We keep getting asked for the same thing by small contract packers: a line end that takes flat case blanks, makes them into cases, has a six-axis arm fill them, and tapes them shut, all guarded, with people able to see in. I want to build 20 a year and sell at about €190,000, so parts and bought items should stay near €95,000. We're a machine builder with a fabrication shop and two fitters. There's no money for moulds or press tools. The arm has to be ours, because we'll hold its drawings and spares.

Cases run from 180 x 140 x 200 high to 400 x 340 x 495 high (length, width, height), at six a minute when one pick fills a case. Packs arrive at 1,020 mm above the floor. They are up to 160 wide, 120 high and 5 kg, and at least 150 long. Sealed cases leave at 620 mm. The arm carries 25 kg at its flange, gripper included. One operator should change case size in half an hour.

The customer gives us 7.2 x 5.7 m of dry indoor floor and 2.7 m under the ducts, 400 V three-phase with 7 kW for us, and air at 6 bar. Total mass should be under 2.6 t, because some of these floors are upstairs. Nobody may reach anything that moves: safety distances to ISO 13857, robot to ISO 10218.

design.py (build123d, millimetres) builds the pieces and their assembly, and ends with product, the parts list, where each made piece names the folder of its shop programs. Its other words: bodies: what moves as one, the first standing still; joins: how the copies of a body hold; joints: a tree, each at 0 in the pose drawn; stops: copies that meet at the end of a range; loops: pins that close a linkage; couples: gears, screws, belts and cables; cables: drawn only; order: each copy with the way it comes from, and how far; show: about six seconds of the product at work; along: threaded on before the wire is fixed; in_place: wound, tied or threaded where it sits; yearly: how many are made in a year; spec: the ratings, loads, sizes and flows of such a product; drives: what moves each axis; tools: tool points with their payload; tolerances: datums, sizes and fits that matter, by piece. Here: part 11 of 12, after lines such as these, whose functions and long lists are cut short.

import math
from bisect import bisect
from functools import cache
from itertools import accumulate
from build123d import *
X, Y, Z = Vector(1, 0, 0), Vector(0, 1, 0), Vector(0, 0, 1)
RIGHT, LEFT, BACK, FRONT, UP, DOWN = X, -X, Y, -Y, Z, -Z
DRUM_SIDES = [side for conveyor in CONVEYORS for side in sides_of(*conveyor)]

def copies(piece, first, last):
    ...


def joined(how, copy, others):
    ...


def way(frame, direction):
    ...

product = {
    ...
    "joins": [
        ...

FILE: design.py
        *joined("weld", "Blank guide-1", ["Magazine rail-1"]),
        *joined("weld", "Blank guide-2", ["Magazine rail-2"]),
        *joined("weld", "Finger post-1", ["Magazine rail-1"]),
        *joined("weld", "Finger post-2", ["Magazine rail-2"]),
        *joined("weld", "Retaining finger-1", ["Finger post-1"]),
        *joined("weld", "Retaining finger-2", ["Finger post-2"]),
        *joined("weld", "Short shutter tie-1", ["Magazine rail-1"]),
        *joined("weld", "Long shutter tie-1", ["Magazine rail-2"]),
        *joined("weld", "Shutter slat-1", ["Short shutter tie-1"]),
        *joined("weld", "Shutter slat-2", ["Short shutter tie-1"]),
        *joined("weld", "Shutter slat-3", ["Short shutter tie-1"]),
        *joined("weld", "Shutter slat-4", ["Short shutter tie-1"]),
        *joined("weld", "Shutter slat-5", ["Short shutter tie-1"]),
        *joined("weld", "Shutter slat-6", ["Short shutter tie-1"]),
        *joined("weld", "Shutter slat-7", ["Short shutter tie-1"]),
        *joined("weld", "Shutter slat-8", ["Long shutter tie-1"]),
        *joined("weld", "Shutter slat-9", ["Long shutter tie-1"]),
        *joined("weld", "Shutter slat-10", ["Long shutter tie-1"]),
        *joined("weld", "Shutter slat-11", ["Long shutter tie-1"]),
        *joined("weld", "Shutter slat-12", ["Long shutter tie-1"]),
        *joined("weld", "Shutter slat-13", ["Long shutter tie-1"]),
        *joined("weld", "Shutter slat-14", ["Long shutter tie-1"]),
        *joined("weld", "Shutter slat-15", ["Long shutter tie-1"]),
        *joined("weld", "Shutter slat-16", ["Long shutter tie-1"]),
        *joined("weld", "Shutter slat-17", ["Long shutter tie-1"]),
        *joined("weld", "Shutter slat-18", ["Long shutter tie-1"]),
        *joined("weld", "Short shutter tie-2", [*copies("Shutter slat", 1, 7)]),
        *joined("weld", "Long shutter tie-2", [*copies("Shutter slat", 8, 18)]),
        *joined("weld", "Pivot rod-1", [*copies("Scissor arm", 1, 2)]),
        *joined("weld", "Pivot rod-2", [*copies("Scissor arm", 3, 4)]),
        *joined("weld", "Pivot rod-4", [*copies("Scissor arm", 3, 4)]),
        *joined("weld", "Pivot rod-5", [*copies("Scissor arm", 1, 2)]),
        *joined("weld", "Erector cabinet shell-1", ["Frame post-2", "Erector cross rail-4", "Erector cross rail-7"]),
        *joined("weld", "Erector back plate-1", ["Erector cabinet shell-1"]),
        *joined("weld", "Earth stud-2", ["Erector back plate-1"]),
        *joined("weld", "Catch tab-2", ["Erector cabinet shell-1"]),
        *joined("weld", "Erector cabinet end-1", ["Erector cabinet shell-1"]),
        *joined("weld", "Erector cabinet end-2", ["Erector cabinet shell-1"]),
        *joined("weld", "Pane tab-59", ["Frame post-3"]),
        *joined("weld", "Pane tab-60", ["Frame post-6"]),
        *joined("snap", "Lead grommet-1", ["Lower end panel-1"]),
        *joined("weld", "Suction rib-1", ["Suction plate-1"]),
        *joined("weld", "Suction rib-2", ["Opening plate-1"]),
        *joined("press", "Tape roll-1", ["Reel hub-1"]),
        *joined("weld", "Transfer belt beam-1", ["Transfer belt deck-1"]),
        *joined("crimp", "Rivet nut-23", ["Transfer belt beam-1"]),
        *joined("crimp", "Rivet nut-24", ["Transfer belt beam-1"]),
        *joined("weld", "Transfer belt beam-2", ["Transfer belt deck-2"]),
        *joined("crimp", "Rivet nut-25", ["Transfer belt beam-2"]),
        *joined("crimp", "Rivet nut-26", ["Transfer belt beam-2"]),
        *joined("glue", "Wear tape-1", ["Erector rail-7"]),
        *joined("glue", "Wear tape-2", ["Erector rail-8"]),
        *joined("glue", "Wear tape-3", ["Jack bar-1"]),
        *joined("press", "Lead nut-1", ["Rail carrier-1"]),
        *joined("press", "Lead nut-2", ["Rail carrier-3"]),
        *joined("clamp", "Rod collar-3", ["Pivot rod-4"]),
        *joined("clamp", "Rod collar-4", ["Pivot rod-4"]),
        *joined("clamp", "Rod collar-5", ["Pivot rod-3"]),
        *joined("clamp", "Rod collar-6", ["Pivot rod-3"]),
        *joined("clamp", "Rod collar-7", ["Pivot rod-1"]),
        *joined("clamp", "Rod collar-8", ["Pivot rod-1"]),
        *joined("crimp", "Rivet nut-27", ["Stand front bar-1"]),
        *joined("crimp", "Rivet nut-28", ["Stand front bar-2"]),
        *joined("crimp", "Rivet nut-29", ["Stand front bar-1"]),
        *joined("crimp", "Rivet nut-30", ["Stand front bar-2"]),
        *joined("crimp", "Rivet nut-31", ["Jack bar-1"]),
        *joined("crimp", "Rivet nut-32", ["Jack bar-1"]),
        *joined("clamp", "Jack coupling-1", ["Jack worm-1"]),
        *joined("clamp", "Lift shaft-1", ["Jack coupling-1"]),
        *joined("weld", "Follower post-1", ["Follower foot-1"]),
        *joined("weld", "Follower post-2", ["Follower foot-2"]),
        *joined("weld", "Sealer rail-1", ["Frame post-7"]),
        *joined("weld", "Sealer rail-2", ["Frame post-8"]),
        *joined("weld", "Sealer rail-3", ["Frame post-7"]),
        *joined("weld", "Sealer rail-4", ["Frame post-8"]),
        *joined("weld", "Sealer rail-5", ["Frame post-7"]),
        *joined("weld", "Sealer column-1", ["Sealer rail-1", "Sealer rail-3", "Sealer rail-5"]),
        *joined("weld", "Sealer column-2", ["Sealer rail-2", "Sealer rail-4"]),
        *joined("weld", "Outfeed rail-1", ["Sealer column-1"]),
        *joined("weld", "Outfeed rail-2", ["Sealer column-2"]),
        *joined("weld", "Outfeed rail-3", ["Sealer column-1"]),
        *joined("weld", "Outfeed front leg-1", ["Outfeed rail-1", "Outfeed rail-3"]),
        *joined("weld", "Outfeed rear leg-1", ["Outfeed rail-2"]),
        *joined("weld", "Sealer cross rail-1", [*copies("Frame post", 7, 8)]),
        *joined("weld", "Sealer cross rail-2", ["Outfeed front leg-1", "Outfeed rear leg-1"]),
        *joined("weld", "Sealer cross rail-3", [*copies("Frame post", 7, 8)]),
        *joined("weld", "Sealer cross rail-4", [*copies("Sealer column", 1, 2)]),
        *joined("weld", "Foot plate-25", ["Frame post-7"]),
        *joined("weld", "Foot plate-26", ["Frame post-8"]),
        *joined("weld", "Foot plate-27", ["Outfeed front leg-1"]),
        *joined("weld", "Foot plate-28", ["Outfeed rear leg-1"]),
        *joined("weld", "Post cap-7", ["Frame post-7"]),
        *joined("weld", "Post cap-8", ["Frame post-8"]),
        *joined("weld", "Post cap-9", ["Outfeed front leg-1"]),
        *joined("weld", "Post cap-10", ["Outfeed rear leg-1"]),
        *joined("weld", "Column cap-1", ["Sealer column-1"]),
        *joined("weld", "Column cap-2", ["Sealer column-2"]),
        *joined("weld", "Link plate-7", ["Frame post-7"]),
        *joined("weld", "Link plate-8", ["Sealer cross rail-3"]),
        *joined("weld", "Sealer width bar-1", [*copies("Frame post", 7, 8)]),
        *joined("weld", "Sealer width bar-2", ["Outfeed front leg-1", "Outfeed rear leg-1"]),
        *joined("weld", "Sealer skid-1", [*copies("Sealer width bar", 1, 2)]),
        *joined("weld", "Rod bracket-1", ["Sealer column-1"]),
        *joined("weld", "Rod bracket-2", ["Sealer column-2"]),
        *joined("weld", "Rod bracket-3", ["Sealer column-2"]),
        *joined("weld", "Screw bracket-1", ["Sealer column-1"]),
        *joined("weld", "Sealer back panel-1", ["Frame post-8", "Sealer rail-2", "Sealer rail-4", "Sealer column-2"]),
        *joined("weld", "Sealer end panel-1", [*copies("Sealer column", 1, 2), "Sealer cross rail-4"]),
        *joined("weld", "Sealer skirt-1", ["Frame post-7", "Sealer rail-1", "Sealer rail-5"]),
        *joined("weld", "Sealer skirt-2", ["Sealer rail-1", "Sealer rail-5", "Sealer column-1"]),
        *joined("weld", "Outfeed panel-1", ["Sealer column-1", "Outfeed rail-1", "Outfeed rail-3", "Outfeed front leg-1"]),
        *joined("weld", "Infeed panel-1", [*copies("Frame post", 7, 8), "Sealer cross rail-1"]),
        *joined("weld", "Sealer cabinet shell-1", ["Sealer rail-5"]),
        *joined("weld", "Sealer back plate-1", ["Sealer cabinet shell-1"]),
        *joined("weld", "Earth stud-3", ["Sealer back plate-1"]),
        *joined("weld", "Catch tab-3", ["Sealer cabinet shell-1"]),
        *joined("weld", "Sealer cabinet end-1", ["Sealer cabinet shell-1"]),
        *joined("weld", "Sealer cabinet end-2", ["Sealer cabinet shell-1"]),
        *joined("weld", "Pane tab-61", ["Sealer column-1"]),
        *joined("snap", "Lead grommet-2", ["Sealer column-1"]),
        *joined("crimp", "Rivet nut-33", ["Sealer column-1"]),
        *joined("crimp", "Rivet nut-34", ["Sealer column-1"]),
        *joined("weld", "Sealer belt beam-1", ["Sealer belt deck-1"]),
        *joined("crimp", "Rivet nut-35", ["Sealer belt beam-1"]),
        *joined("crimp", "Rivet nut-36", ["Sealer belt beam-1"]),
        *joined("weld", "Sealer belt beam-2", ["Sealer belt deck-2"]),
        *joined("crimp", "Rivet nut-37", ["Sealer belt beam-2"]),
        *joined("crimp", "Rivet nut-38", ["Sealer belt beam-2"]),
        *joined("weld", "Head side-1", ["Head floor-1"]),
        *joined("weld", "Head side-2", ["Head floor-1"]),
        *joined("weld", "Head end-1", ["Head floor-1", *copies("Head side", 1, 2)]),
        *joined("weld", "Bridge beam-1", [*copies("Head side", 1, 2)]),
        *joined("weld", "Head nose-1", ["Bridge beam-1"]),
        *joined("weld", "Kicker plate-1", ["Head nose-1"]),
        *joined("weld", "Rod foot-4", ["Head nose-1"]),
        *joined("weld", "Rod foot-5", ["Head nose-1"]),
        *joined("weld", "Ski stay-1", ["Rod foot-5"]),
        *joined("weld", "Ski-1", ["Rod foot-4", "Ski stay-1"]),
        *joined("weld", "Plough-3", ["Head floor-1"]),
        *joined("weld", "Plough-4", ["Head floor-1"]),
        *joined("weld", "Nut lug-1", ["Bridge beam-1"]),
        *joined("weld", "Bridge bush-1", ["Bridge beam-1"]),
        *joined("weld", "Bridge bush-2", ["Bridge beam-1"]),
        *joined("press", "Lead nut-3", ["Nut lug-1"]),
        *joined("press", "Tape roll-2", ["Reel hub-2"]),
        *joined("clamp", "Column collar-1", ["Column rod-1"]),
        *joined("clamp", "Column collar-2", ["Column rod-1"]),
        *joined("clamp", "Column collar-3", ["Column rod-2"]),
        *joined("clamp", "Column collar-4", ["Column rod-2"]),
        *joined("press", "J1 centre gear-1", ["J1 reducer input-1"]),
        *joined("press", "J1 sleeve seal-1", ["Arm base-1"]),
        *joined("glue", "J1 cable sleeve-1", ["Turret-1"]),
        *joined("glue", "J1 pinion-1", ["Big servo rotor-1"]),
        *joined("glue", "Roll shaft key-1", ["J4 hollow shaft-1"]),
        *joined("press", "J4 gear-1", ["J4 hollow shaft-1"]),
        *joined("press", "J4 hollow shaft-1", ["Tail bearing inner-1"]),
        *joined("glue", "J4 pinion-1", ["Roll servo rotor-1"]),
        *joined("glue", "J4 cable sleeve-1", ["Forearm-1"]),
        *joined("press", "Wrist bearing outer-1", ["Wrist housing-1"]),
        *joined("press", "J6 cross shaft-1", [*copies("Shaft bearing inner", 1, 2)]),
        *joined("glue", "Cross shaft key-1", ["J6 cross shaft-1"]),
        *joined("glue", "Gearbox input key-1", ["J6 cross shaft-1"]),
        *joined("press", "Wrist trunnion-1", ["Wrist bearing inner-1"]),
        *joined("glue", "Timing pulley-1", ["Wrist servo rotor-1"]),
        *joined("glue", "Timing pulley-2", ["Wrist servo rotor-2"]),
        *joined("glue", "Timing pulley-3", ["J5 wave generator-1"]),
        *joined("glue", "Timing pulley-4", ["J6 cross shaft-1"]),
        *joined("weld", "Earth stud-4", ["Connector plate-1"]),
        *joined("press", "Flange dowel-1", ["Tool flange-1"]),
        *joined("snap", "Panel grommet-1", ["Front top rail-1"]),
        *joined("snap", "Panel grommet-2", ["Front top rail-1"]),
        *joined("glue", "Touch glass-1", ["Touch panel-1"]),
        *joined("snap", "Lead grommet-3", ["Lock mullion-1"]),
        *joined("snap", "Lead grommet-4", ["Lock mullion-2"]),
        *joined("snap", "Lead grommet-5", ["Lock mullion-3"]),
        *joined("snap", "Loom grommet-1", ["Erector cabinet shell-1"]),
        *joined("snap", "Loom grommet-2", ["Sealer cabinet shell-1"]),
        *joined("snap", "Cable gland strip-1", ["Main cabinet floor-1"]),
        *joined("crimp", "Rivet nut-39", ["Main back plate-1"]),
        *joined("crimp", "Rivet nut-40", ["Main back plate-1"]),
        *joined("crimp", "Rivet nut-41", ["Main back plate-1"]),
        *joined("crimp", "Rivet nut-42", ["Main back plate-1"]),
        *joined("crimp", "Rivet nut-43", ["Main back plate-1"]),
        *joined("crimp", "Rivet nut-44", ["Main back plate-1"]),
        *joined("crimp", "Rivet nut-45", ["Main back plate-1"]),
        *joined("crimp", "Rivet nut-46", ["Main back plate-1"]),
        *joined("crimp", "Rivet nut-47", ["Erector back plate-1"]),
        *joined("crimp", "Rivet nut-48", ["Erector back plate-1"]),
        *joined("crimp", "Rivet nut-49", ["Erector back plate-1"]),
        *joined("crimp", "Rivet nut-50", ["Erector back plate-1"]),
        *joined("crimp", "Rivet nut-51", ["Sealer back plate-1"]),
        *joined("crimp", "Rivet nut-52", ["Sealer back plate-1"]),
        *joined("crimp", "Rivet nut-53", ["Main back plate-1"]),
        *joined("crimp", "Rivet nut-54", ["Main back plate-1"]),
        *joined("crimp", "Rivet nut-55", ["Main back plate-1"]),
        *joined("crimp", "Rivet nut-56", ["Main back plate-1"]),
        *joined("crimp", "Rivet nut-57", ["Main back plate-1"]),
        *joined("crimp", "Rivet nut-58", ["Main back plate-1"]),
        *joined("crimp", "Rivet nut-59", ["Main back plate-1"]),
        *joined("crimp", "Rivet nut-60", ["Main back plate-1"]),
        *joined("crimp", "Rivet nut-61", ["Main back plate-1"]),
        *joined("crimp", "Rivet nut-62", ["Main back plate-1"]),
        *joined("clamp", "Main isolator-1", ["DIN rail-1"]),
        *joined("clamp", "Circuit breaker-1", ["DIN rail-1"]),
        *joined("clamp", "Circuit breaker-2", ["DIN rail-1"]),
        *joined("clamp", "Circuit breaker-3", ["DIN rail-5"]),
        *joined("clamp", "Circuit breaker-4", ["DIN rail-7"]),
        *joined("clamp", "Safety contactor-1", ["DIN rail-1"]),
        *joined("clamp", "Safety contactor-2", ["DIN rail-1"]),
        *joined("clamp", "Power supply-1", ["DIN rail-1"]),
        *joined("clamp", "Logic controller-1", ["DIN rail-2"]),
        *joined("clamp", "Safety controller-1", ["DIN rail-2"]),
        *joined("clamp", "Circuit protector-1", ["DIN rail-2"]),
        *joined("clamp", "Inverter-1", ["DIN rail-3"]),
        *joined("clamp", "Inverter-2", ["DIN rail-3"]),
        *joined("clamp", "Inverter-3", ["DIN rail-3"]),
        *joined("clamp", "Motor starter-1", ["DIN rail-5"]),
        *joined("clamp", "Motor starter-2", ["DIN rail-5"]),
        *joined("clamp", "Motor starter-3", ["DIN rail-7"]),
        *joined("clamp", "Motor starter-4", ["DIN rail-7"]),
        *joined("clamp", "Remote IO-1", ["DIN rail-5"]),
        *joined("clamp", "Remote IO-2", ["DIN rail-7"]),
        *joined("clamp", "Terminal row-1", ["DIN rail-4"]),
        *joined("clamp", "Terminal row-2", ["DIN rail-4"]),
        *joined("clamp", "Terminal row-3", ["DIN rail-4"]),
        *joined("clamp", "Terminal row-4", ["DIN rail-6"]),
        *joined("clamp", "Terminal row-5", ["DIN rail-7"]),
        *joined("weld", "Earth stud-5", ["Main cabinet door-1"]),
        *joined("snap", "Filter fan-1", ["Main cabinet door-1"]),
        *joined("snap", "Outlet filter-1", ["Main cabinet door-1"]),
        *joined("weld", "Earth stud-6", ["Erector cabinet door-1"]),
        *joined("weld", "Earth stud-7", ["Sealer cabinet door-1"]),
        *joined("weld", "Weld hinge frame leaf-1", ["Main cabinet half-1"]),
        *joined("weld", "Weld hinge door leaf-1", ["Main cabinet door-1"]),
        *joined("weld", "Weld hinge frame leaf-2", ["Main cabinet half-1"]),
        *joined("weld", "Weld hinge door leaf-2", ["Main cabinet door-1"]),
        *joined("weld", "Weld hinge frame leaf-3", ["Erector cabinet shell-1"]),
        *joined("weld", "Weld hinge door leaf-3", ["Erector cabinet door-1"]),
        *joined("weld", "Weld hinge frame leaf-4", ["Erector cabinet shell-1"]),
        *joined("weld", "Weld hinge door leaf-4", ["Erector cabinet door-1"]),
        *joined("weld", "Weld hinge frame leaf-5", ["Sealer cabinet shell-1"]),
        *joined("weld", "Weld hinge door leaf-5", ["Sealer cabinet door-1"]),
        *joined("weld", "Weld hinge frame leaf-6", ["Sealer cabinet shell-1"]),
        *joined("weld", "Weld hinge door leaf-6", ["Sealer cabinet door-1"]),
        *joined("weld", "Weld hinge frame leaf-7", ["Frame post-5"]),
        *joined("weld", "Weld hinge door leaf-7", ["Transfer door-1"]),
        *joined("weld", "Weld hinge frame leaf-8", ["Frame post-5"]),
        *joined("weld", "Weld hinge door leaf-8", ["Transfer door-1"]),
        *joined("weld", "Weld hinge frame leaf-9", ["Frame post-7"]),
        *joined("weld", "Weld hinge door leaf-9", ["Sealer door-1"]),
        *joined("weld", "Weld hinge frame leaf-10", ["Frame post-7"]),
        *joined("weld", "Weld hinge door leaf-10", ["Sealer door-1"]),
        *joined("weld", "Weld hinge frame leaf-11", ["Frame post-4"]),
        *joined("weld", "Weld hinge door leaf-11", ["Transfer door-2"]),
        *joined("weld", "Weld hinge frame leaf-12", ["Frame post-4"]),
        *joined("weld", "Weld hinge door leaf-12", ["Transfer door-2"]),
        *joined("snap", "Flush pull-1", ["Transfer door-1"]),
        *joined("snap", "Flush pull-2", ["Transfer door-2"]),
        *joined("glue", "Tail bearing outer-1", ["Elbow housing-1"]),
        *joined("glue", "Shaft bearing outer-1", ["Wrist trunnion-1"]),
        *joined("glue", "Shaft bearing outer-2", ["Wrist trunnion-1"]),
        *joined("glue", "Lower arm-1", [*copies("Harness bush", 1, 2)]),
        *joined("glue", "Panel grommet-3", ["Elbow housing-1"]),
        *joined("press", "Pedestal top-1", [*copies("Base dowel", 1, 2)]),
        *joined("press", "Tool plate-1", [*copies("Flange dowel", 2, 3)]),
        *joined("weld", "Feed pan-1", [*copies("Feed conveyor side", 1, 2)]),
        *joined("weld", "Hood floor-1", [*copies("Feed conveyor side", 1, 2)]),
        *joined("weld", "Hood floor-1", [*copies("Pane tab", 62, 64)]),
        *joined("weld", "Pane tab-65", ["Feed conveyor side-2"]),
        *joined("weld", "Pane tab-66", ["Guard post-5"]),
        *joined("weld", "Pane tab-67", ["Lock mullion-3"]),
        *joined("weld", "Link plate-9", ["Feed conveyor side-2"]),
        *joined("weld", "Link plate-10", ["Hood floor-1"]),
        *joined("snap", "Lead grommet-6", ["Hood floor-1"]),
        *joined("weld", "Gantry bar-2", ["Guard post-5"]),
        *joined("weld", "Guard sill-4", [*copies("Pane tab", 68, 69)]),
        *joined("weld", "Guard rail-5", [*copies("Pane tab", 72, 73)]),
        *joined("weld", "Gantry bar-2", [*copies("Pane tab", 70, 71), *copies("Pane tab", 74, 75)]),
        *joined("weld", "Rear bay rail-3", [*copies("Pane tab", 76, 77)]),
        *joined("weld", "Deck bearer-2", [*copies("Guard sill", 3, 4), "Deck plate-1"]),
        *joined("weld", "Deck bearer-3", [*copies("Guard sill", 3, 4), "Deck plate-1"]),
        *joined("weld", "Guard post-1", [*copies("Pivot lug", 5, 6)]),
        *joined("weld", "Guard post-2", [*copies("Foot plate", 29, 30)]),
        *joined("weld", "Guard post-3", [*copies("Pivot lug", 7, 8)]),
        *joined("weld", "Guard post-4", [*copies("Foot plate", 31, 32)]),
        *joined("weld", "Pane tab-78", ["Guard rail-2"]),
        *joined("weld", "Pane tab-79", ["Guard sill-3"]),
        *joined("weld", "Feed guide-3", [*copies("Lock mullion", 1, 2), "Operator box-1"]),
        *joined("weld", "Feed guide-4", [*copies("Lock mullion", 1, 2), "Operator box-1"]),
        *joined("weld", "Front top rail-1", [*copies("Pane tab", 80, 81)]),
        *joined("weld", "Pane tab-82", ["Guard rail-5"]),
        *joined("weld", "Lock mullion-3", [*copies("Slide pad", 3, 4)]),
        *joined("weld", "Sealer column-1", [*copies("Pane tab", 83, 84)]),
        *joined("weld", "Sealer column-2", [*copies("Pane tab", 85, 86)]),
        *joined("weld", "Slide pad-5", ["Main cabinet half-2"]),
        *joined("weld", "Pane tab-87", ["Frame post-4"]),
        *joined("snap", "Flush pull-3", ["Erector back panel-1"]),
        *joined("weld", "Frame post-2", [*copies("Weld hinge frame leaf", 13, 14)]),
        *joined("weld", "Erector back panel-1", [*copies("Weld hinge door leaf", 13, 14)]),
        *joined("glue", "Main door gasket-1", ["Main cabinet door-1"]),
        *joined("glue", "Erector door gasket-1", ["Erector cabinet door-1"]),
        *joined("glue", "Sealer door gasket-1", ["Sealer cabinet door-1"]),
        *joined("glue", "Lead grommet-7", ["Connector plate-1"]),
    ],
    # Modules are built on trestles and the arm on a stand, and a crane sets them down.
    # Scissors and guide sleeves are welded captive, masked for coating and greased; "wound" belts are laced, or go on over a slackened pulley
    "order": [
        {"group": "guard frame", "steps": [
            {"put": ["Hinge post-1"]},
            {"put": [*copies("Hinge post", 2, 3)], "from": UP, "travel": 20},
            {"put": ["Guard post-1"], "from": UP, "travel": 20},
            {"put": [*copies("Guard post", 2, 3)], "from": UP, "travel": 2030},
            {"put": [*copies("Guard post", 4, 5)], "from": UP, "travel": 2030},
            {"put": [*copies("Front bay rail", 1, 4)], "from": UP, "travel": 170},
            {"put": [*copies("Rear bay rail", 1, 4)], "from": UP, "travel": 170},
            {"put": [*copies("Guard sill", 1, 4)], "from": UP, "travel": 170},
            {"put": [*copies("Guard rail", 1, 3)], "from": UP, "travel": 170},
            {"put": [*copies("Guard rail", 4, 5)], "from": UP, "travel": 90},
            {"put": ["Front top rail-1"], "from": UP, "travel": 90},
            {"put": [*copies("Lock mullion", 1, 3)], "from": FRONT, "travel": 90},
            {"put": [*copies("Mullion", 1, 2)], "from": LEFT, "travel": 170},
            {"put": ["Mid rail-1"], "from": LEFT, "travel": 90},
            {"put": ["Deck bearer-1"], "from": UP, "travel": 170},
            {"put": [*copies("Deck bearer", 2, 3)], "from": DOWN, "travel": 100},
            {"put": ["Deck plate-1"], "from": BACK, "travel": 1540},
            {"put": ["Beacon gusset-1"], "from": UP, "travel": 10},
            {"put": [*copies("Gusset", 1, 7)], "from": UP, "travel": 10},
            {"put": [*copies("Foot plate", 1, 8)], "from": DOWN, "travel": 10},
            {"put": [*copies("Pane tab", 78, 79)], "from": DOWN, "travel": 100},
            {"put": [*copies("Link plate", 1, 2)], "from": UP, "travel": 90},
            {"put": ["Pedestal column-1"], "from": UP, "travel": 150},
            {"put": ["Pedestal foot-1"], "from": DOWN, "travel": 10},
            {"put": ["Pedestal top-1"], "from": FRONT, "travel": 340},
            {"put": [*copies("Pane tab", 1, 3)], "from": FRONT, "travel": 70},
            {"put": [*copies("Pane tab", 4, 6), *copies("Pane tab", 35, 42)], "from": BACK, "travel": 60},
            {"put": [*copies("Pane tab", 7, 20), *copies("Pane tab", 28, 32)], "from": LEFT, "travel": 60},
            {"put": [*copies("Pane tab", 21, 27), *copies("Pane tab", 33, 34)], "from": RIGHT, "travel": 60},
            {"put": [*copies("Pane tab", 43, 46)], "from": FRONT, "travel": 30},
            {"put": [*copies("Pane tab", 47, 48)], "from": BACK, "travel": 30},
            {"put": ["Kick panel-1"], "from": RIGHT, "travel": 50},
            {"put": ["Recess lid-1"], "from": FRONT, "travel": 210},
            {"put": ["Valve recess-1"], "from": FRONT, "travel": 210},
            {"put": ["Recess lid-2"], "from": FRONT, "travel": 210},
            {"put": ["Panel hanger-1"], "from": FRONT, "travel": 60},
            {"put": ["Operator box-1"], "from": FRONT, "travel": 60},
            {"put": [*copies("Feed guide", 3, 4)], "from": BACK, "travel": 100},
            {"put": ["Gantry bar-2"], "from": BACK, "travel": 100},
            {"put": [*copies("Pane tab", 68, 75), *copies("Pane tab", 66, 67), "Pane tab-82", "Slide pad-3"], "from": BACK, "travel": 100},
            {"put": ["Slide pad-4"], "from": FRONT, "travel": 100},
            {"put": [*copies("Pane tab", 76, 77)], "from": LEFT, "travel": 60},
            {"put": [*copies("Pane tab", 80, 81)], "from": FRONT, "travel": 60},
            {"put": [*copies("Pivot lug", 5, 8)], "from": FRONT, "travel": 100},
            {"put": [*copies("Foot plate", 29, 32)], "from": BACK, "travel": 100},
            {"put": [*copies("Pane tab", 49, 52)], "from": FRONT, "travel": 20},
            {"put": [*copies("Pane tab", 53, 54)], "from": LEFT, "travel": 90},
            {"put": [*copies("Pane tab", 55, 56)], "from": RIGHT, "travel": 90},
            {"put": [*copies("Pane tab", 57, 58)], "from": UP, "travel": 60},
            {"put": [*copies("Conveyor stub", 1, 4)], "from": UP, "travel": 10},
            {"put": [*copies("Deck bearer", 4, 5)], "from": UP, "travel": 20},
            {"put": [*copies("Conveyor bracket", 1, 4)], "from": UP, "travel": 10},
            {"put": [*copies("Case conveyor side", 1, 2)], "from": LEFT, "travel": 1620},
            {"put": [*copies("Weld nut M10", 1, 2), "Weld nut M10-5"], "from": way(DRUM_SIDES[0], -Z), "travel": 60},
            {"put": [*copies("Weld nut M10", 3, 4)], "from": way(DRUM_SIDES[1], -Z), "travel": 60},
            {"put": ["Case conveyor bed-1"], "from": LEFT, "travel": 2030},
            {"put": [*copies("Fence pad", 1, 2)], "from": UP, "travel": 20},
            {"put": ["Fence pad-3"], "from": FRONT, "travel": 140},
            {"put": ["Gate stand-1"], "from": UP, "travel": 150},
            {"put": [*copies("Sensor post", 1, 2)], "from": UP, "travel": 20},
            {"put": [*copies("Guide pad", 1, 2)], "from": UP, "travel": 20},
            {"put": ["Clamp plate-1"], "from": UP, "travel": 20},
            {"put": ["Stop plate-1"], "from": UP, "travel": 20},
            {"put": [*copies("Trestle leg", 1, 4)], "from": UP, "travel": 100},
            {"put": [*copies("Foot plate", 9, 12)], "from": DOWN, "travel": 10},
            {"put": [*copies("Pick trestle bar", 1, 2)], "from": UP, "travel": 10},
            {"put": [*copies("Pick conveyor side", 1, 2)], "from": FRONT, "travel": 1980},
            {"put": [*copies("Weld nut M10", 6, 7), "Weld nut M10-10"], "from": way(DRUM_SIDES[2], -Z), "travel": 60},
            {"put": [*copies("Weld nut M10", 8, 9)], "from": way(DRUM_SIDES[3], -Z), "travel": 60},
            {"put": ["Pick conveyor bed-1"], "from": UP, "travel": 40},
            {"put": ["Product stop-1"], "from": UP, "travel": 100},
            {"put": [*copies("Gantry post", 1, 2)], "from": UP, "travel": 110},
            {"put": ["Gantry bar-1"], "from": UP, "travel": 10},
            {"put": ["Gantry plate-1"], "from": BACK, "travel": 60},
            {"put": [*copies("Levelling foot", 1, 4)], "from": DOWN, "travel": 60},
            {"put": ["Main cabinet half-1"], "from": UP, "travel": 70},
            {"put": ["Main cabinet half-2"], "from": UP, "travel": 1910},
            {"put": ["Main back plate-1"], "from": UP, "travel": 1610},
            {"put": ["Earth stud-1"], "from": UP, "travel": 110},
            {"put": ["Catch tab-1"], "from": UP, "travel": 130},
            {"put": ["Main cabinet top-1"], "from": UP, "travel": 100},
            {"put": ["Main cabinet floor-1"], "from": DOWN, "travel": 40},
            {"put": ["Slide pad-5"], "from": BACK, "travel": 40},
            {"put": [*copies("Guard foot", 1, 8)], "from": DOWN, "travel": 60},
            {"put": [*copies("Rivet nut", 1, 8)], "from": FRONT, "travel": 30},
            {"put": [*copies("Rivet nut", 9, 12)], "from": BACK, "travel": 30},
            {"put": [*copies("Rivet nut", 13, 16)], "from": FRONT, "travel": 30},
            {"put": [*copies("Rivet nut", 17, 18)], "from": BACK, "travel": 30},
        ]},
        {"put": ["@guard frame"]},
        {"put": [*copies("Cap screw M16x45, thread lock", 5, 8)], "from": FRONT, "travel": 60},
        {"put": [*copies("Button screw M6x12, lock patch", 56, 57)], "path": [UP * 200, LEFT * 250]},
        {"put": ["Valve terminal-1"], "from": FRONT, "travel": 160},
        {"put": ["Dump valve-1"], "from": FRONT, "travel": 160},
        {"put": [*copies("Button screw M6x12, lock patch", 1, 4)], "path": [BACK * 30, UP * 100]},
        {"group": "case drum", "steps": [
            {"put": ["Wide drum shaft-1"]},
            {"put": ["Drum disc-1"], "from": FRONT, "travel": 100},
            {"put": ["Drum disc-2"], "from": BACK, "travel": 80},
            {"put": ["Wide drum-1"], "from": FRONT, "travel": 500},
        ]},
        {"put": ["@case drum"], "from": UP, "travel": 90},
        {"group": "pick drum", "steps": [
            {"put": ["Wide drum shaft-2"]},
            {"put": ["Drum disc-3"], "from": RIGHT, "travel": 100},
            {"put": ["Drum disc-4"], "from": LEFT, "travel": 80},
            {"put": ["Wide drum-2"], "from": RIGHT, "travel": 500},
        ]},
        {"put": ["@pick drum"], "from": UP, "travel": 90},
        {"put": ["Flange bearing housing-1", "Flange bearing insert-1"], "from": FRONT, "travel": 130},
        {"put": ["Flange bearing housing-2", "Flange bearing insert-2"], "path": [BACK * 250, LEFT * 100]},
        {"put": ["Flange bearing housing-3", "Flange bearing insert-3"], "path": [RIGHT * 160, UP * 100]},
        {"put": ["Flange bearing housing-4", "Flange bearing insert-4"], "from": LEFT, "travel": 50},
        {"put": [*copies("Cap screw M10x35, thread lock", 1, 2)], "from": FRONT, "travel": 60},
        {"put": ["Cap screw M10x35, thread lock-3"], "path": [BACK * 37, LEFT * 100]},
        {"put": ["Cap screw M10x35, thread lock-4"], "path": [BACK * 37, UP * 100]},
        {"put": [*copies("Cap screw M10x35, thread lock", 5, 6)], "path": [RIGHT * 37, UP * 100]},
        {"put": [*copies("Cap screw M10x35, thread lock", 7, 8)], "from": LEFT, "travel": 60},
        {"put": ["Drum key-1"], "path": [RIGHT * 30, UP * 100]},
        {"put": ["Drum key-2"], "path": [BACK * 30, UP * 100]},
        {"put": ["Conveyor gearmotor-1", "Gearmotor hollow shaft-1"], "from": FRONT, "travel": 130},
        {"put": ["Conveyor gearmotor-2", "Gearmotor hollow shaft-2"], "path": [RIGHT * 100, UP * 270]},
        {"put": ["Cap screw M10x70, thread lock-1"], "from": FRONT, "travel": 170},
        {"put": ["Cap screw M10x70, thread lock-2"], "path": [RIGHT * 100, UP * 100]},
        {"put": ["Wide roller axle-1", "Wide roller-1"], "from": RIGHT, "travel": 90},
        {"put": ["Wide roller axle-2", "Wide roller-2"], "from": BACK, "travel": 90},
        {"put": ["Cap screw M10x20, thread lock-1"], "path": [FRONT * 30, RIGHT * 100]},
        {"put": ["Cap screw M10x20, thread lock-2"], "path": [BACK * 30, RIGHT * 100]},
        {"put": ["Cap screw M10x20, thread lock-3"], "path": [RIGHT * 30, BACK * 100]},
        {"put": ["Cap screw M10x20, thread lock-4"], "path": [LEFT * 30, BACK * 100]},
        {"put": ["Case belt-1"], "in_place": "wound"},
        {"put": ["Pick belt-1"], "in_place": "wound"},
        {"put": [*copies("Rear pane", 1, 2)], "from": BACK, "travel": 100},
        {"put": [*copies("Washer screw M6x16", 1, 8), *copies("Washer screw M6x16", 79, 86)], "from": BACK, "travel": 60},
        {"put": ["Dead plate-1"], "from": UP, "travel": 140},
        {"put": [*copies("Button screw M6x12, lock patch", 5, 6)], "from": FRONT, "travel": 30},
        {"group": "feed conveyor unit", "steps": [
            {"put": ["Trestle leg-5"]},
            {"put": [*copies("Trestle leg", 6, 8)], "from": UP, "travel": 20},
            {"put": [*copies("Foot plate", 13, 16)], "from": DOWN, "travel": 10},
            {"put": [*copies("Feed trestle bar", 1, 2)], "from": UP, "travel": 10},
            {"put": [*copies("Feed conveyor side", 1, 2)], "from": UP, "travel": 10},
            {"put": [*copies("Weld nut M10", 11, 12), "Weld nut M10-15"], "from": way(DRUM_SIDES[4], -Z), "travel": 60},
            {"put": [*copies("Weld nut M10", 13, 14)], "from": way(DRUM_SIDES[5], -Z), "travel": 60},
            {"put": ["Feed pan-1"], "from": LEFT, "travel": 1320},
            {"put": ["Hood floor-1"], "from": DOWN, "travel": 900},
            {"put": ["Feed conveyor bed-1"], "from": UP, "travel": 40},
            {"put": ["Feed stop-1"], "from": UP, "travel": 20},
            {"put": [*copies("Feed guide", 1, 2)], "from": UP, "travel": 20},
            {"put": [*copies("Pane tab", 62, 64)], "from": UP, "travel": 200},
            {"put": ["Pane tab-65"], "from": FRONT, "travel": 80},
            {"put": ["Link plate-9"], "path": [DOWN * 20, LEFT * 150]},
            {"put": ["Link plate-10"], "from": RIGHT, "travel": 40},
            {"put": [*copies("Link plate", 3, 4)], "from": DOWN, "travel": 60},
            {"put": [*copies("Levelling foot", 5, 8)], "from": DOWN, "travel": 60},
            {"group": "feed drum", "steps": [
                {"put": ["Narrow drum shaft-1"]},
                {"put": ["Drum disc-5"], "from": BACK, "travel": 100},
                {"put": ["Drum disc-6"], "from": FRONT, "travel": 80},
                {"put": ["Narrow drum-1"], "from": BACK, "travel": 260},
            ]},

            {"put": ["@feed drum"], "from": UP, "travel": 90},
            {"put": ["Flange bearing housing-5", "Flange bearing insert-5"], "from": BACK, "travel": 130},
            {"put": ["Flange bearing housing-6", "Flange bearing insert-6"], "from": FRONT, "travel": 50},
            {"put": [*copies("Cap screw M10x35, thread lock", 9, 10)], "from": BACK, "travel": 60},
            {"put": [*copies("Cap screw M10x35, thread lock", 11, 12)], "from": FRONT, "travel": 60},
            {"put": ["Drum key-3"], "from": LEFT, "travel": 20},
            {"put": ["Conveyor gearmotor-3", "Gearmotor hollow shaft-3"], "from": BACK, "travel": 130},
            {"put": ["Cap screw M10x70, thread lock-3"], "from": BACK, "travel": 170},
            {"put": ["Narrow roller axle-1", "Narrow roller-1"], "from": UP, "travel": 130},
            {"put": ["Cap screw M10x20, thread lock-5"], "from": BACK, "travel": 30},
            {"put": ["Cap screw M10x20, thread lock-6"], "from": FRONT, "travel": 30},
            {"put": ["Feed belt-1"], "in_place": "wound"},
            {"put": ["Lead grommet-6"], "from": UP, "travel": 200},
            {"put": ["Guided cylinder-3", "Cylinder yoke-3"], "from": BACK, "travel": 60},
            {"put": [*copies("Button screw M6x16, lock patch", 47, 48)], "path": [FRONT * 30, UP * 100]},
            {"put": ["Push pad-3"], "path": [FRONT * 10, UP * 120]},
            {"put": [*copies("Washer screw M6x16", 77, 78)], "path": [FRONT * 25, UP * 100]},
            {"put": ["Photocell-8"], "from": BACK, "travel": 60},
            {"put": ["Feed tunnel-1"], "from": UP, "travel": 200},
            {"put": [*copies("Washer screw M6x16", 73, 74)], "from": FRONT, "travel": 60},
            {"put": [*copies("Washer screw M6x16", 75, 76)], "from": BACK, "travel": 60},
        ]},
        {"put": ["@feed conveyor unit"], "from": BACK, "travel": 70},
        {"put": ["Button screw M6x12, lock patch-54"], "path": [UP * 20, LEFT * 200]},
        {"put": ["Button screw M6x12, lock patch-55"], "path": [UP * 20, BACK * 200]},
        {"put": [*copies("Button screw M6x12, lock patch", 7, 8)], "path": [UP * 30, BACK * 100]},
        {"put": [*copies("Front guide", 1, 2)], "from": UP, "travel": 10},
        {"put": [*copies("Clamp lever", 1, 4)], "from": UP, "travel": 150},
        {"put": ["Edge strip-1"], "from": FRONT, "travel": 10},
        {"put": [*copies("Edge strip", 2, 3)], "from": UP, "travel": 70},
        {"put": ["Edge strip-4"], "from": FRONT, "travel": 10},
        {"put": [*copies("Washer screw M6x16", 9, 10), *copies("Washer screw M6x16", 12, 16)], "from": FRONT, "travel": 30},
        {"put": ["Washer screw M6x16-11"], "path": [FRONT * 30, UP * 100]},
        {"group": "fence", "steps": [
            {"put": ["Rear fence-1"]},
            {"put": [*copies("Fence arm", 1, 3)], "from": BACK, "travel": 50},
            {"put": [*copies("Rivet nut", 19, 22)], "from": UP, "travel": 30},
            {"put": ["Fence strip-1"], "from": UP, "travel": 10},
            {"put": [*copies("Washer screw M6x20", 1, 4)], "from": UP, "travel": 40},
        ]},
        {"put": ["@fence"], "path": [FRONT * 100, LEFT * 1870]},
        {"put": ["Clamp lever-5"], "path": [UP * 250, FRONT * 100]},
        {"put": ["Clamp lever-6"], "path": [UP * 400, FRONT * 100]},
        {"put": ["Clamp lever-7"], "path": [UP * 30, BACK * 140]},
        {"put": ["Guided cylinder-1", "Cylinder yoke-1"], "from": FRONT, "travel": 30},
        {"put": ["Guided cylinder-2", "Cylinder yoke-2"], "path": [FRONT * 30, UP * 100]},
        {"put": [*copies("Button screw M6x16, lock patch", 1, 4)], "path": [BACK * 30, UP * 100]},
        {"put": [*copies("Push pad", 1, 2)], "from": UP, "travel": 70},
        {"put": [*copies("Washer screw M6x16", 17, 20)], "path": [BACK * 30, UP * 100]},
        {"put": ["Rotary actuator-1", "Rotary table-1"], "from": UP, "travel": 80},
        {"put": [*copies("Button screw M6x12, lock patch", 9, 10)], "from": LEFT, "travel": 50},
        {"put": ["Gate boom-1"], "from": UP, "travel": 70},
        {"put": [*copies("Button screw M6x12, lock patch", 11, 12)], "from": RIGHT, "travel": 30},
        {"put": ["Photocell-1"], "path": [FRONT * 30, UP * 100]},
        {"put": ["Photocell-2"], "from": FRONT, "travel": 20},
        {"put": ["Photocell-3"], "path": [FRONT * 30, UP * 100]},
        {"put": ["Photocell-4"], "from": FRONT, "travel": 20},
        {"put": ["Photocell-5"], "from": RIGHT, "travel": 20},
        {"put": ["Pusher barrel-1", "Pusher carriage-1"], "from": BACK, "travel": 450},
        {"put": [*copies("Cap screw M6x20, thread lock", 1, 2)], "path": [DOWN * 30, BACK * 100]},
        {"put": ["Cap screw M6x20, thread lock-3"], "path": [DOWN * 30, FRONT * 100]},
        {"put": ["Cap screw M6x20, thread lock-4"], "path": [DOWN * 60, BACK * 100]},
        {"put": ["Pusher blade-1"], "from": BACK, "travel": 130},
        {"put": [*copies("Button screw M6x12, lock patch", 13, 16)], "path": [DOWN * 30, LEFT * 110]},
        {"put": ["Pusher hood-1"], "path": [UP * 380, BACK * 400]},
        {"put": [*copies("Washer screw M6x16", 69, 70)], "from": BACK, "travel": 60},
        {"put": ["Washer screw M6x16-71"], "from": RIGHT, "travel": 60},
        {"put": ["Washer screw M6x16-72"], "path": [LEFT * 30, UP * 400]},
        {"group": "erector", "steps": [
            {"put": ["Frame post-1"]},
            {"put": [*copies("Frame post", 2, 6)], "from": UP, "travel": 20},
            {"put": [*copies("Erector rail", 1, 4)], "from": UP, "travel": 150},
            {"put": [*copies("Erector cross rail", 1, 6)], "from": UP, "travel": 150},
            {"put": ["Erector cross rail-7"], "from": LEFT, "travel": 70},
            {"put": [*copies("Erector rail", 5, 6)], "from": UP, "travel": 70},
            {"put": [*copies("Transfer rail", 1, 3)], "from": UP, "travel": 70},
            {"put": ["Transfer rail-4"], "from": FRONT, "travel": 150},
            {"put": [*copies("Foot plate", 17, 22)], "from": DOWN, "travel": 10},
            {"put": [*copies("Post cap", 1, 6)], "from": UP, "travel": 20},
            {"put": [*copies("Link plate", 5, 6)], "from": UP, "travel": 10},
            {"put": [*copies("Slide pad", 1, 2)], "from": DOWN, "travel": 20},
            {"put": ["Tucker plate-1"], "from": UP, "travel": 60},
            {"put": ["Rod foot-1"], "from": UP, "travel": 10},
            {"put": ["Tongue-1"], "from": UP, "travel": 10},
            {"put": [*copies("Erector width bar", 1, 2)], "from": RIGHT, "travel": 70},
            {"put": ["Transfer skid-1"], "from": RIGHT, "travel": 900},
            {"put": ["Plough-1"], "from": UP, "travel": 130},
            {"put": ["Plough-2"], "from": LEFT, "travel": 480},
            {"put": [*copies("Rod foot", 2, 3)], "from": UP, "travel": 60},
            {"put": ["Stand front bar-1"], "from": UP, "travel": 50},
            {"put": [*copies("Stand side bar", 1, 2)], "from": UP, "travel": 50},
            {"put": ["Stand front bar-2"], "from": UP, "travel": 50},
            {"put": [*copies("Foot plate", 23, 24)], "from": DOWN, "travel": 10},
            {"put": [*copies("Pivot lug", 1, 2)], "from": UP, "travel": 10},
            {"put": [*copies("Slotted lug", 1, 2)], "from": UP, "travel": 10},
            {"put": ["Header panel-1"], "from": FRONT, "travel": 40},
            {"put": ["Magazine hood-1"], "from": BACK, "travel": 60},
            {"put": ["Lower end panel-1"], "from": LEFT, "travel": 40},
            {"put": ["Upper end panel-1"], "from": LEFT, "travel": 40},
            {"put": ["Transfer end panel-1"], "from": RIGHT, "travel": 40},
            {"put": ["Erector roof-1"], "from": UP, "travel": 10},
            {"put": ["Pane tab-87"], "from": BACK, "travel": 60},
            {"group": "magazine table", "steps": [
                {"put": ["Table side bar-1"]},
                {"put": [*copies("Erector rail", 7, 8)], "from": UP, "travel": 70},
                {"put": [*copies("Pivot lug", 3, 4)], "from": FRONT, "travel": 50},
                {"put": [*copies("Slotted lug", 3, 4)], "from": FRONT, "travel": 50},
                {"put": ["Jack bar-1"], "from": UP, "travel": 70},
                {"put": [*copies("Rail guide rod", 1, 2)], "from": UP, "travel": 50},
                {"put": [*copies("Guide sleeve", 1, 2)], "from": RIGHT, "travel": 240},
                {"put": ["Rail carrier-1"], "from": RIGHT, "travel": 110},
                {"put": ["Rail carrier-2"], "from": RIGHT, "travel": 110},
                {"put": [*copies("Rod collar", 1, 2)], "from": RIGHT, "travel": 110},
                {"put": [*copies("Guide sleeve", 3, 4)], "from": RIGHT, "travel": 240},
                {"put": ["Rail carrier-3"], "from": RIGHT, "travel": 110},
                {"put": ["Rail carrier-4"], "from": RIGHT, "travel": 110},
                {"put": ["Table side bar-2"], "from": UP, "travel": 70},
                {"put": [*copies("Magazine rail", 1, 2)], "from": UP, "travel": 10},
                {"put": [*copies("Rail bed", 1, 2)], "from": UP, "travel": 150},
                {"put": [*copies("Blank guide", 1, 2)], "from": UP, "travel": 10},
                {"put": [*copies("Finger post", 1, 2)], "from": UP, "travel": 10},
                {"put": [*copies("Retaining finger", 1, 2)], "from": UP, "travel": 310},
                {"put": ["Short shutter tie-1"], "from": BACK, "travel": 100},
                {"put": ["Long shutter tie-1"], "from": BACK, "travel": 100},
                {"put": [*copies("Shutter slat", 1, 7)], "from": UP, "travel": 350},
                {"put": [*copies("Shutter slat", 8, 18)], "from": UP, "travel": 350},
                {"put": ["Short shutter tie-2"], "from": UP, "travel": 140},
                {"put": ["Long shutter tie-2"], "from": UP, "travel": 140},
                {"put": [*copies("Scissor arm", 1, 2)], "from": LEFT, "travel": 20},
                {"put": [*copies("Scissor arm", 3, 4)], "from": LEFT, "travel": 590},
                {"put": ["Pivot rod-1"], "from": FRONT, "travel": 740},
                {"put": ["Pivot rod-2"], "from": FRONT, "travel": 740},
                {"put": ["Pivot rod-3"], "from": FRONT, "travel": 710},
            ]},
            {"put": ["@magazine table"], "path": [RIGHT * 160, FRONT * 1070]},
            {"put": ["Pivot rod-4"], "from": FRONT, "travel": 740},
            {"put": ["Pivot rod-5"], "from": FRONT, "travel": 740},
            {"put": ["Erector cabinet shell-1"], "from": UP, "travel": 990},
            {"put": ["Erector back plate-1"], "from": UP, "travel": 730},
            {"put": ["Earth stud-2"], "from": UP, "travel": 110},
            {"put": ["Catch tab-2"], "from": UP, "travel": 130},
            {"put": ["Erector cabinet end-1"], "from": UP, "travel": 50},
            {"put": ["Erector cabinet end-2"], "from": DOWN, "travel": 100},
            {"put": ["Pane tab-59"], "from": FRONT, "travel": 50},
            {"put": ["Pane tab-60"], "from": BACK, "travel": 50},
            {"put": [*copies("Levelling foot", 9, 14)], "from": DOWN, "travel": 60},
            {"put": [*copies("Magazine foot", 1, 2)], "from": DOWN, "travel": 60},
            {"put": ["Lead grommet-1"], "from": LEFT, "travel": 20},
            {"put": ["Control station-1"], "from": FRONT, "travel": 20},
            {"put": ["Air service unit-1"], "from": LEFT, "travel": 10},
            {"put": ["Valve terminal-2"], "path": [RIGHT * 60, DOWN * 100]},
            {"put": ["Dump valve-2"], "from": RIGHT, "travel": 30},
            {"put": [*copies("Button screw M6x12, lock patch", 17, 18)], "from": LEFT, "travel": 30},
            {"put": [*copies("Button screw M6x12, lock patch", 19, 20)], "path": [BACK * 60, DOWN * 100]},
            {"put": [*copies("Button screw M6x12, lock patch", 21, 22)], "from": RIGHT, "travel": 50},
            {"put": [*copies("Button screw M6x12, lock patch", 23, 24)], "from": LEFT, "travel": 30},
            {"put": ["Case axis-1", "Case axis carriage-1"], "path": [DOWN * 700, RIGHT * 100]},
            {"put": [*copies("Cap screw M6x20, thread lock", 5, 8)], "from": DOWN, "travel": 90},
            {"put": ["Cross beam-1"], "path": [DOWN * 430, FRONT * 100]},
            {"put": [*copies("Cap screw M6x25, thread lock", 1, 4)], "from": DOWN, "travel": 40},
            {"put": ["Pick axis-1", "Pick axis carriage-1"], "path": [DOWN * 400, FRONT * 100]},
            {"put": [*copies("Cap screw M6x20, thread lock", 9, 10), "Cap screw M6x20, thread lock-12"], "from": DOWN, "travel": 90},
            {"put": ["Cap screw M6x20, thread lock-11"], "path": [DOWN * 400, FRONT * 100]},
            {"group": "suction head", "steps": [
                {"put": ["Suction plate-1"]},
                {"put": ["Suction rib-1"], "from": RIGHT, "travel": 50},
                {"put": ["Vacuum manifold-1"], "from": BACK, "travel": 20},
                {"put": [*copies("Blank cup", 1, 4)], "from": FRONT, "travel": 130},
                {"put": ["Rotary actuator-2", "Rotary table-2"], "from": FRONT, "travel": 160},
                {"put": [*copies("Button screw M6x16, lock patch", 5, 6)], "from": UP, "travel": 30},
                {"group": "wing", "steps": [
                    {"put": ["Opening plate-1"]},
                    {"put": ["Suction rib-2"], "from": RIGHT, "travel": 100},
                ]},
                {"put": ["@wing"], "from": DOWN, "travel": 800},
                {"put": [*copies("Button screw M6x12, lock patch", 25, 26)], "from": DOWN, "travel": 110},
                {"put": [*copies("Blank cup", 5, 8)], "from": FRONT, "travel": 130},
            ]},
            {"put": ["@suction head"], "from": DOWN, "travel": 20},
            {"put": [*copies("Cap screw M6x20, thread lock", 13, 14)], "path": [DOWN * 400, FRONT * 100]},
            {"put": [*copies("Cap screw M6x20, thread lock", 15, 16)], "from": DOWN, "travel": 120},
            {"put": ["Rotary actuator-3", "Rotary table-3"], "path": [UP * 400, RIGHT * 100]},
            {"put": ["Button screw M6x16, lock patch-7"], "path": [FRONT * 30, RIGHT * 100]},
            {"put": ["Button screw M6x16, lock patch-8"], "from": FRONT, "travel": 30},
            {"put": ["Folding arm-1"], "from": RIGHT, "travel": 260},
            {"put": [*copies("Button screw M6x12, lock patch", 27, 28)], "path": [BACK * 30, RIGHT * 100]},
            {"put": ["Tape head-1", "Reel hub-1"], "from": DOWN, "travel": 60},
            {"put": [*copies("Button screw M6x12, lock patch", 29, 32)], "from": DOWN, "travel": 110},
            {"put": ["Tape roll-1"], "path": [BACK * 100, UP * 100]},
            {"group": "front transfer belt unit", "steps": [
                {"put": ["Transfer belt deck-1"]},
                {"put": ["Transfer belt beam-1"], "from": UP, "travel": 10},
                {"put": [*copies("Rivet nut", 23, 24)], "from": UP, "travel": 30},
                {"put": ["Side belt gearmotor-1", "Side belt motor shaft-1"], "from": DOWN, "travel": 60},
                {"put": [*copies("Button screw M5x16, lock patch", 1, 4)], "from": UP, "travel": 60},
                {"put": ["Side belt pulley-1"], "from": UP, "travel": 40},
                {"put": ["Set screw M6x16, thread lock-1"], "from": LEFT, "travel": 40},
                {"put": ["Side idler pin-1", "Side idler-1"], "from": UP, "travel": 40},
                {"put": ["Transfer side belt-1"], "in_place": "wound"},
                {"put": ["Lock nut M12-1"], "from": DOWN, "travel": 30},
                {"put": ["Transfer belt guard-1"], "from": UP, "travel": 120},
                {"put": [*copies("Button screw M6x16, lock patch", 9, 10)], "from": UP, "travel": 30},
            ]},
            {"put": ["@front transfer belt unit"], "path": [UP * 250, RIGHT * 100]},
            {"group": "rear transfer belt unit", "steps": [
                {"put": ["Transfer belt deck-2"]},
                {"put": ["Transfer belt beam-2"], "from": UP, "travel": 10},
                {"put": [*copies("Rivet nut", 25, 26)], "from": UP, "travel": 30},
                {"put": ["Side belt gearmotor-2", "Side belt motor shaft-2"], "from": DOWN, "travel": 60},
                {"put": [*copies("Button screw M5x16, lock patch", 5, 8)], "from": UP, "travel": 60},
                {"put": ["Side belt pulley-2"], "from": UP, "travel": 40},
                {"put": ["Set screw M6x16, thread lock-2"], "from": LEFT, "travel": 40},
                {"put": ["Side idler pin-2", "Side idler-2"], "from": UP, "travel": 40},
                {"put": ["Transfer side belt-2"], "in_place": "wound"},
                {"put": ["Lock nut M12-2"], "from": DOWN, "travel": 30},
                {"put": ["Transfer belt guard-2"], "from": UP, "travel": 120},
                {"put": [*copies("Button screw M6x16, lock patch", 11, 12)], "from": UP, "travel": 30},
            ]},
            {"put": ["@rear transfer belt unit"], "path": [UP * 250, RIGHT * 100]},
            {"put": [*copies("Clamp lever", 8, 9)], "path": [DOWN * 250, RIGHT * 100]},
            {"put": [*copies("Clamp lever", 10, 11)], "path": [DOWN * 60, RIGHT * 100]},
            {"put": [*copies("Wear tape", 1, 3)], "from": LEFT, "travel": 1170},
            {"put": ["Photocell-6"], "path": [LEFT * 30, DOWN * 100]},
            {"put": ["Photocell-7"], "from": RIGHT, "travel": 20},
            {"put": ["Lead nut-1"], "path": [RIGHT * 30, DOWN * 100]},
            {"put": ["Lead nut-2"], "path": [LEFT * 30, DOWN * 100]},
            {"put": [*copies("Screw collar", 1, 2)], "from": UP, "travel": 60},
            {"put": ["Left width screw-1"], "from": LEFT, "travel": 380},
            {"put": ["Long screw-1"], "from": RIGHT, "travel": 600},
            {"put": ["Screw collar-3"], "from": LEFT, "travel": 50},
            {"put": ["Screw collar-4"], "from": RIGHT, "travel": 50},
            {"put": ["Hand crank-1"], "from": LEFT, "travel": 30},
            {"put": ["Hand crank-2"], "from": RIGHT, "travel": 30},
            {"put": ["Blank feed gearmotor-1", "Blank feed motor shaft-1"], "path": [LEFT * 100, DOWN * 100]},
            {"put": ["Blank feed gearmotor-2", "Blank feed motor shaft-2"], "path": [RIGHT * 100, DOWN * 100]},
            {"put": [*copies("Button screw M5x16, lock patch", 9, 12)], "path": [RIGHT * 30, DOWN * 100]},
            {"put": [*copies("Button screw M5x16, lock patch", 13, 16)], "path": [LEFT * 30, DOWN * 100]},
            {"put": ["Blank feed pulley-1"], "path": [RIGHT * 60, FRONT * 100]},
            {"put": ["Blank feed pulley-2"], "path": [LEFT * 60, FRONT * 100]},
            {"put": [*copies("Set screw M6x16, thread lock", 3, 4)], "path": [BACK * 30, DOWN * 100]},
            {"put": ["Short idler pin-1", "Short idler-1"], "path": [RIGHT * 30, UP * 100]},
            {"put": ["Short idler pin-2", "Short idler-2"], "path": [LEFT * 30, UP * 100]},
            {"put": ["Lock nut M12-3"], "from": LEFT, "travel": 40},
            {"put": ["Lock nut M12-4"], "from": RIGHT, "travel": 40},
            {"put": [*copies("Blank belt", 1, 2)], "in_place": "wound"},
            {"put": ["Rod collar-3"], "from": FRONT, "travel": 30},
            {"put": ["Rod collar-4"], "path": [BACK * 30, LEFT * 100]},
            {"put": ["Rod collar-5"], "from": FRONT, "travel": 70},
            {"put": ["Rod collar-6"], "path": [BACK * 60, UP * 100]},
            {"put": ["Rod collar-7"], "from": FRONT, "travel": 40},
            {"put": ["Rod collar-8"], "path": [BACK * 20, LEFT * 100]},
            {"put": [*copies("Rivet nut", 27, 30)], "from": DOWN, "travel": 30},
            {"put": [*copies("Rivet nut", 31, 32)], "from": DOWN, "travel": 30},
            {"group": "jack", "steps": [
                {"put": ["Jack seat-1"]},
                {"put": ["Jack housing-1", "Jack worm-1", "Jack spindle-1"], "from": UP, "travel": 40},
                {"put": [*copies("Button screw M6x16, lock patch", 13, 16)], "from": DOWN, "travel": 70},
                {"put": ["Jack coupling-1"], "from": RIGHT, "travel": 30},
            ]},
            {"put": ["@jack"], "from": DOWN, "travel": 270},
            {"put": [*copies("Cap screw M6x20, thread lock", 17, 20)], "from": DOWN, "travel": 80},
            {"put": [*copies("Cap screw M6x25, thread lock", 5, 6)], "path": [DOWN * 30, FRONT * 100]},
            {"put": ["Lift shaft-1"], "from": RIGHT, "travel": 240},
            {"put": ["Hand crank-3"], "from": RIGHT, "travel": 30},
            {"group": "left follower", "steps": [
                {"put": ["Follower foot-1"]},
                {"put": ["Follower post-1"], "from": UP, "travel": 10},
            ]},
            {"put": ["@left follower"], "from": FRONT, "travel": 690},
            {"group": "right follower", "steps": [
                {"put": ["Follower foot-2"]},
                {"put": ["Follower post-2"], "from": UP, "travel": 10},
            ]},
            {"put": ["@right follower"], "from": FRONT, "travel": 690},
        ]},
        {"put": ["@erector"], "from": LEFT, "travel": 230},
        {"group": "sealer", "steps": [
            {"put": ["Frame post-7"]},
            {"put": ["Frame post-8"], "from": UP, "travel": 20},
            {"put": [*copies("Sealer rail", 1, 4)], "from": UP, "travel": 150},
            {"put": ["Sealer rail-5"], "from": RIGHT, "travel": 10},
            {"put": [*copies("Sealer column", 1, 2)], "from": UP, "travel": 1600},
            {"put": [*copies("Outfeed rail", 1, 3)], "from": UP, "travel": 150},
            {"put": ["Outfeed front leg-1"], "from": UP, "travel": 720},
            {"put": ["Outfeed rear leg-1"], "from": UP, "travel": 200},
            {"put": [*copies("Sealer cross rail", 1, 4)], "from": UP, "travel": 150},
            {"put": [*copies("Foot plate", 25, 28)], "from": DOWN, "travel": 10},
            {"put": [*copies("Post cap", 7, 10)], "from": UP, "travel": 20},
            {"put": [*copies("Column cap", 1, 2)], "from": UP, "travel": 20},
            {"put": [*copies("Link plate", 7, 8)], "from": UP, "travel": 10},
            {"put": [*copies("Sealer width bar", 1, 2)], "from": FRONT, "travel": 880},
            {"put": ["Sealer skid-1"], "from": LEFT, "travel": 1520},
            {"put": [*copies("Rod bracket", 1, 3)], "from": UP, "travel": 110},
            {"put": ["Screw bracket-1"], "from": UP, "travel": 110},
            {"put": [*copies("Pane tab", 83, 86)], "from": RIGHT, "travel": 200},
            {"put": ["Sealer back panel-1"], "from": BACK, "travel": 40},
            {"put": ["Sealer end panel-1"], "from": RIGHT, "travel": 40},
            {"put": [*copies("Sealer skirt", 1, 2)], "from": FRONT, "travel": 40},
            {"put": ["Outfeed panel-1"], "from": FRONT, "travel": 40},
            {"put": ["Infeed panel-1"], "from": RIGHT, "travel": 60},
            {"put": ["Sealer cabinet shell-1"], "from": UP, "travel": 590},
            {"put": ["Sealer back plate-1"], "from": UP, "travel": 340},
            {"put": ["Earth stud-3"], "from": UP, "travel": 110},
            {"put": ["Catch tab-3"], "from": UP, "travel": 130},
            {"put": ["Sealer cabinet end-1"], "from": UP, "travel": 40},
            {"put": ["Sealer cabinet end-2"], "from": DOWN, "travel": 10},
            {"put": ["Pane tab-61"], "from": FRONT, "travel": 50},
            {"put": [*copies("Levelling foot", 15, 18)], "from": DOWN, "travel": 60},
            {"put": ["Lead grommet-2"], "from": BACK, "travel": 20},
            {"put": [*copies("Rivet nut", 33, 34)], "from": FRONT, "travel": 30},
            {"put": ["Module switch-1"], "from": UP, "travel": 150},
            {"put": [*copies("Cap screw M6x35, thread lock", 1, 2)], "from": FRONT, "travel": 80},
            {"put": ["Push button-1"], "from": FRONT, "travel": 60},
            {"put": ["Button nut-1"], "from": BACK, "travel": 60},
            {"put": ["Push button-8"], "from": FRONT, "travel": 60},
            {"put": ["Button nut-13"], "from": BACK, "travel": 60},
            {"group": "front sealer belt unit", "steps": [
                {"put": ["Sealer belt deck-1"]},
                {"put": ["Sealer belt beam-1"], "from": UP, "travel": 10},
                {"put": [*copies("Rivet nut", 35, 36)], "from": UP, "travel": 30},
                {"put": ["Side belt gearmotor-3", "Side belt motor shaft-3"], "from": DOWN, "travel": 60},
                {"put": [*copies("Button screw M5x16, lock patch", 17, 20)], "from": UP, "travel": 60},
                {"put": ["Side belt pulley-3"], "from": UP, "travel": 40},
                {"put": ["Set screw M6x16, thread lock-5"], "from": LEFT, "travel": 40},
                {"put": ["Side idler pin-3", "Side idler-3"], "from": UP, "travel": 40},
                {"put": ["Sealer side belt-1"], "in_place": "wound"},
                {"put": ["Lock nut M12-5"], "from": DOWN, "travel": 30},
                {"put": ["Sealer belt guard-1"], "from": UP, "travel": 120},
                {"put": [*copies("Button screw M6x16, lock patch", 17, 18)], "from": UP, "travel": 30},
            ]},
            {"put": ["@front sealer belt unit"], "path": [UP * 30, LEFT * 1550]},
            {"group": "rear sealer belt unit", "steps": [
                {"put": ["Sealer belt deck-2"]},
                {"put": ["Sealer belt beam-2"], "from": UP, "travel": 10},
                {"put": [*copies("Rivet nut", 37, 38)], "from": UP, "travel": 30},
                {"put": ["Side belt gearmotor-4", "Side belt motor shaft-4"], "from": DOWN, "travel": 60},
                {"put": [*copies("Button screw M5x16, lock patch", 21, 24)], "from": UP, "travel": 60},
                {"put": ["Side belt pulley-4"], "from": UP, "travel": 40},
                {"put": ["Set screw M6x16, thread lock-6"], "from": LEFT, "travel": 40},
                {"put": ["Side idler pin-4", "Side idler-4"], "from": UP, "travel": 40},
                {"put": ["Sealer side belt-2"], "in_place": "wound"},
                {"put": ["Lock nut M12-6"], "from": DOWN, "travel": 30},
                {"put": ["Sealer belt guard-2"], "from": UP, "travel": 120},
                {"put": [*copies("Button screw M6x16, lock patch", 19, 20)], "from": UP, "travel": 30},
            ]},
            {"put": ["@rear sealer belt unit"], "path": [UP * 30, LEFT * 1550]},
            {"put": [*copies("Clamp lever", 12, 15)], "from": DOWN, "travel": 50},
            {"group": "sealer head", "steps": [
                {"put": ["Head floor-1"]},
                {"put": [*copies("Head side", 1, 2)], "from": UP, "travel": 10},
                {"put": ["Head end-1"], "from": UP, "travel": 200},
                {"put": ["Bridge beam-1"], "from": UP, "travel": 10},
                {"put": ["Head nose-1"], "from": UP, "travel": 90},
                {"put": ["Kicker plate-1"], "from": UP, "travel": 90},
                {"put": [*copies("Rod foot", 4, 5)], "from": DOWN, "travel": 10},
                {"put": ["Ski stay-1"], "from": FRONT, "travel": 40},
                {"put": ["Ski-1"], "from": FRONT, "travel": 50},
                {"put": [*copies("Plough", 3, 4)], "from": LEFT, "travel": 480},
                {"put": ["Nut lug-1"], "from": UP, "travel": 70},
                {"put": [*copies("Bridge bush", 1, 2)], "from": UP, "travel": 130},
                {"put": ["Lead nut-3"], "from": DOWN, "travel": 30},
                {"put": ["Rotary actuator-4", "Rotary table-4"], "from": UP, "travel": 90},
                {"put": [*copies("Button screw M6x16, lock patch", 21, 22)], "from": BACK, "travel": 30},
                {"put": ["Folding arm-2"], "from": UP, "travel": 80},
                {"put": [*copies("Button screw M6x12, lock patch", 33, 34)], "from": FRONT, "travel": 30},
                {"put": ["Tape head-2", "Reel hub-2"], "from": UP, "travel": 60},
                {"put": [*copies("Button screw M6x12, lock patch", 35, 38)], "from": UP, "travel": 110},
                {"put": ["Tape roll-2"], "from": FRONT, "travel": 100},
                {"put": ["Short idler pin-3", "Short idler-3"], "from": DOWN, "travel": 40},
                {"put": ["Short idler pin-4", "Short idler-4"], "from": DOWN, "travel": 40},
                {"put": [*copies("Lock nut M12", 7, 8)], "from": UP, "travel": 30},
            ]},
            {"put": ["@sealer head"], "path": [DOWN * 60, RIGHT * 1220]},
            {"put": [*copies("Column rod", 1, 2)], "from": UP, "travel": 580},
            {"put": ["Column collar-1"], "from": DOWN, "travel": 30},
            {"put": ["Column collar-2"], "from": UP, "travel": 30},
            {"put": ["Column collar-3"], "path": [DOWN * 30, LEFT * 100]},
            {"put": ["Column collar-4"], "from": UP, "travel": 30},
            {"put": ["Screw collar-5"], "from": FRONT, "travel": 120},
            {"put": ["Long screw-2"], "from": UP, "travel": 600},
            {"put": ["Screw collar-6"], "from": UP, "travel": 50},
            {"put": ["Hand crank-4"], "from": UP, "travel": 30},
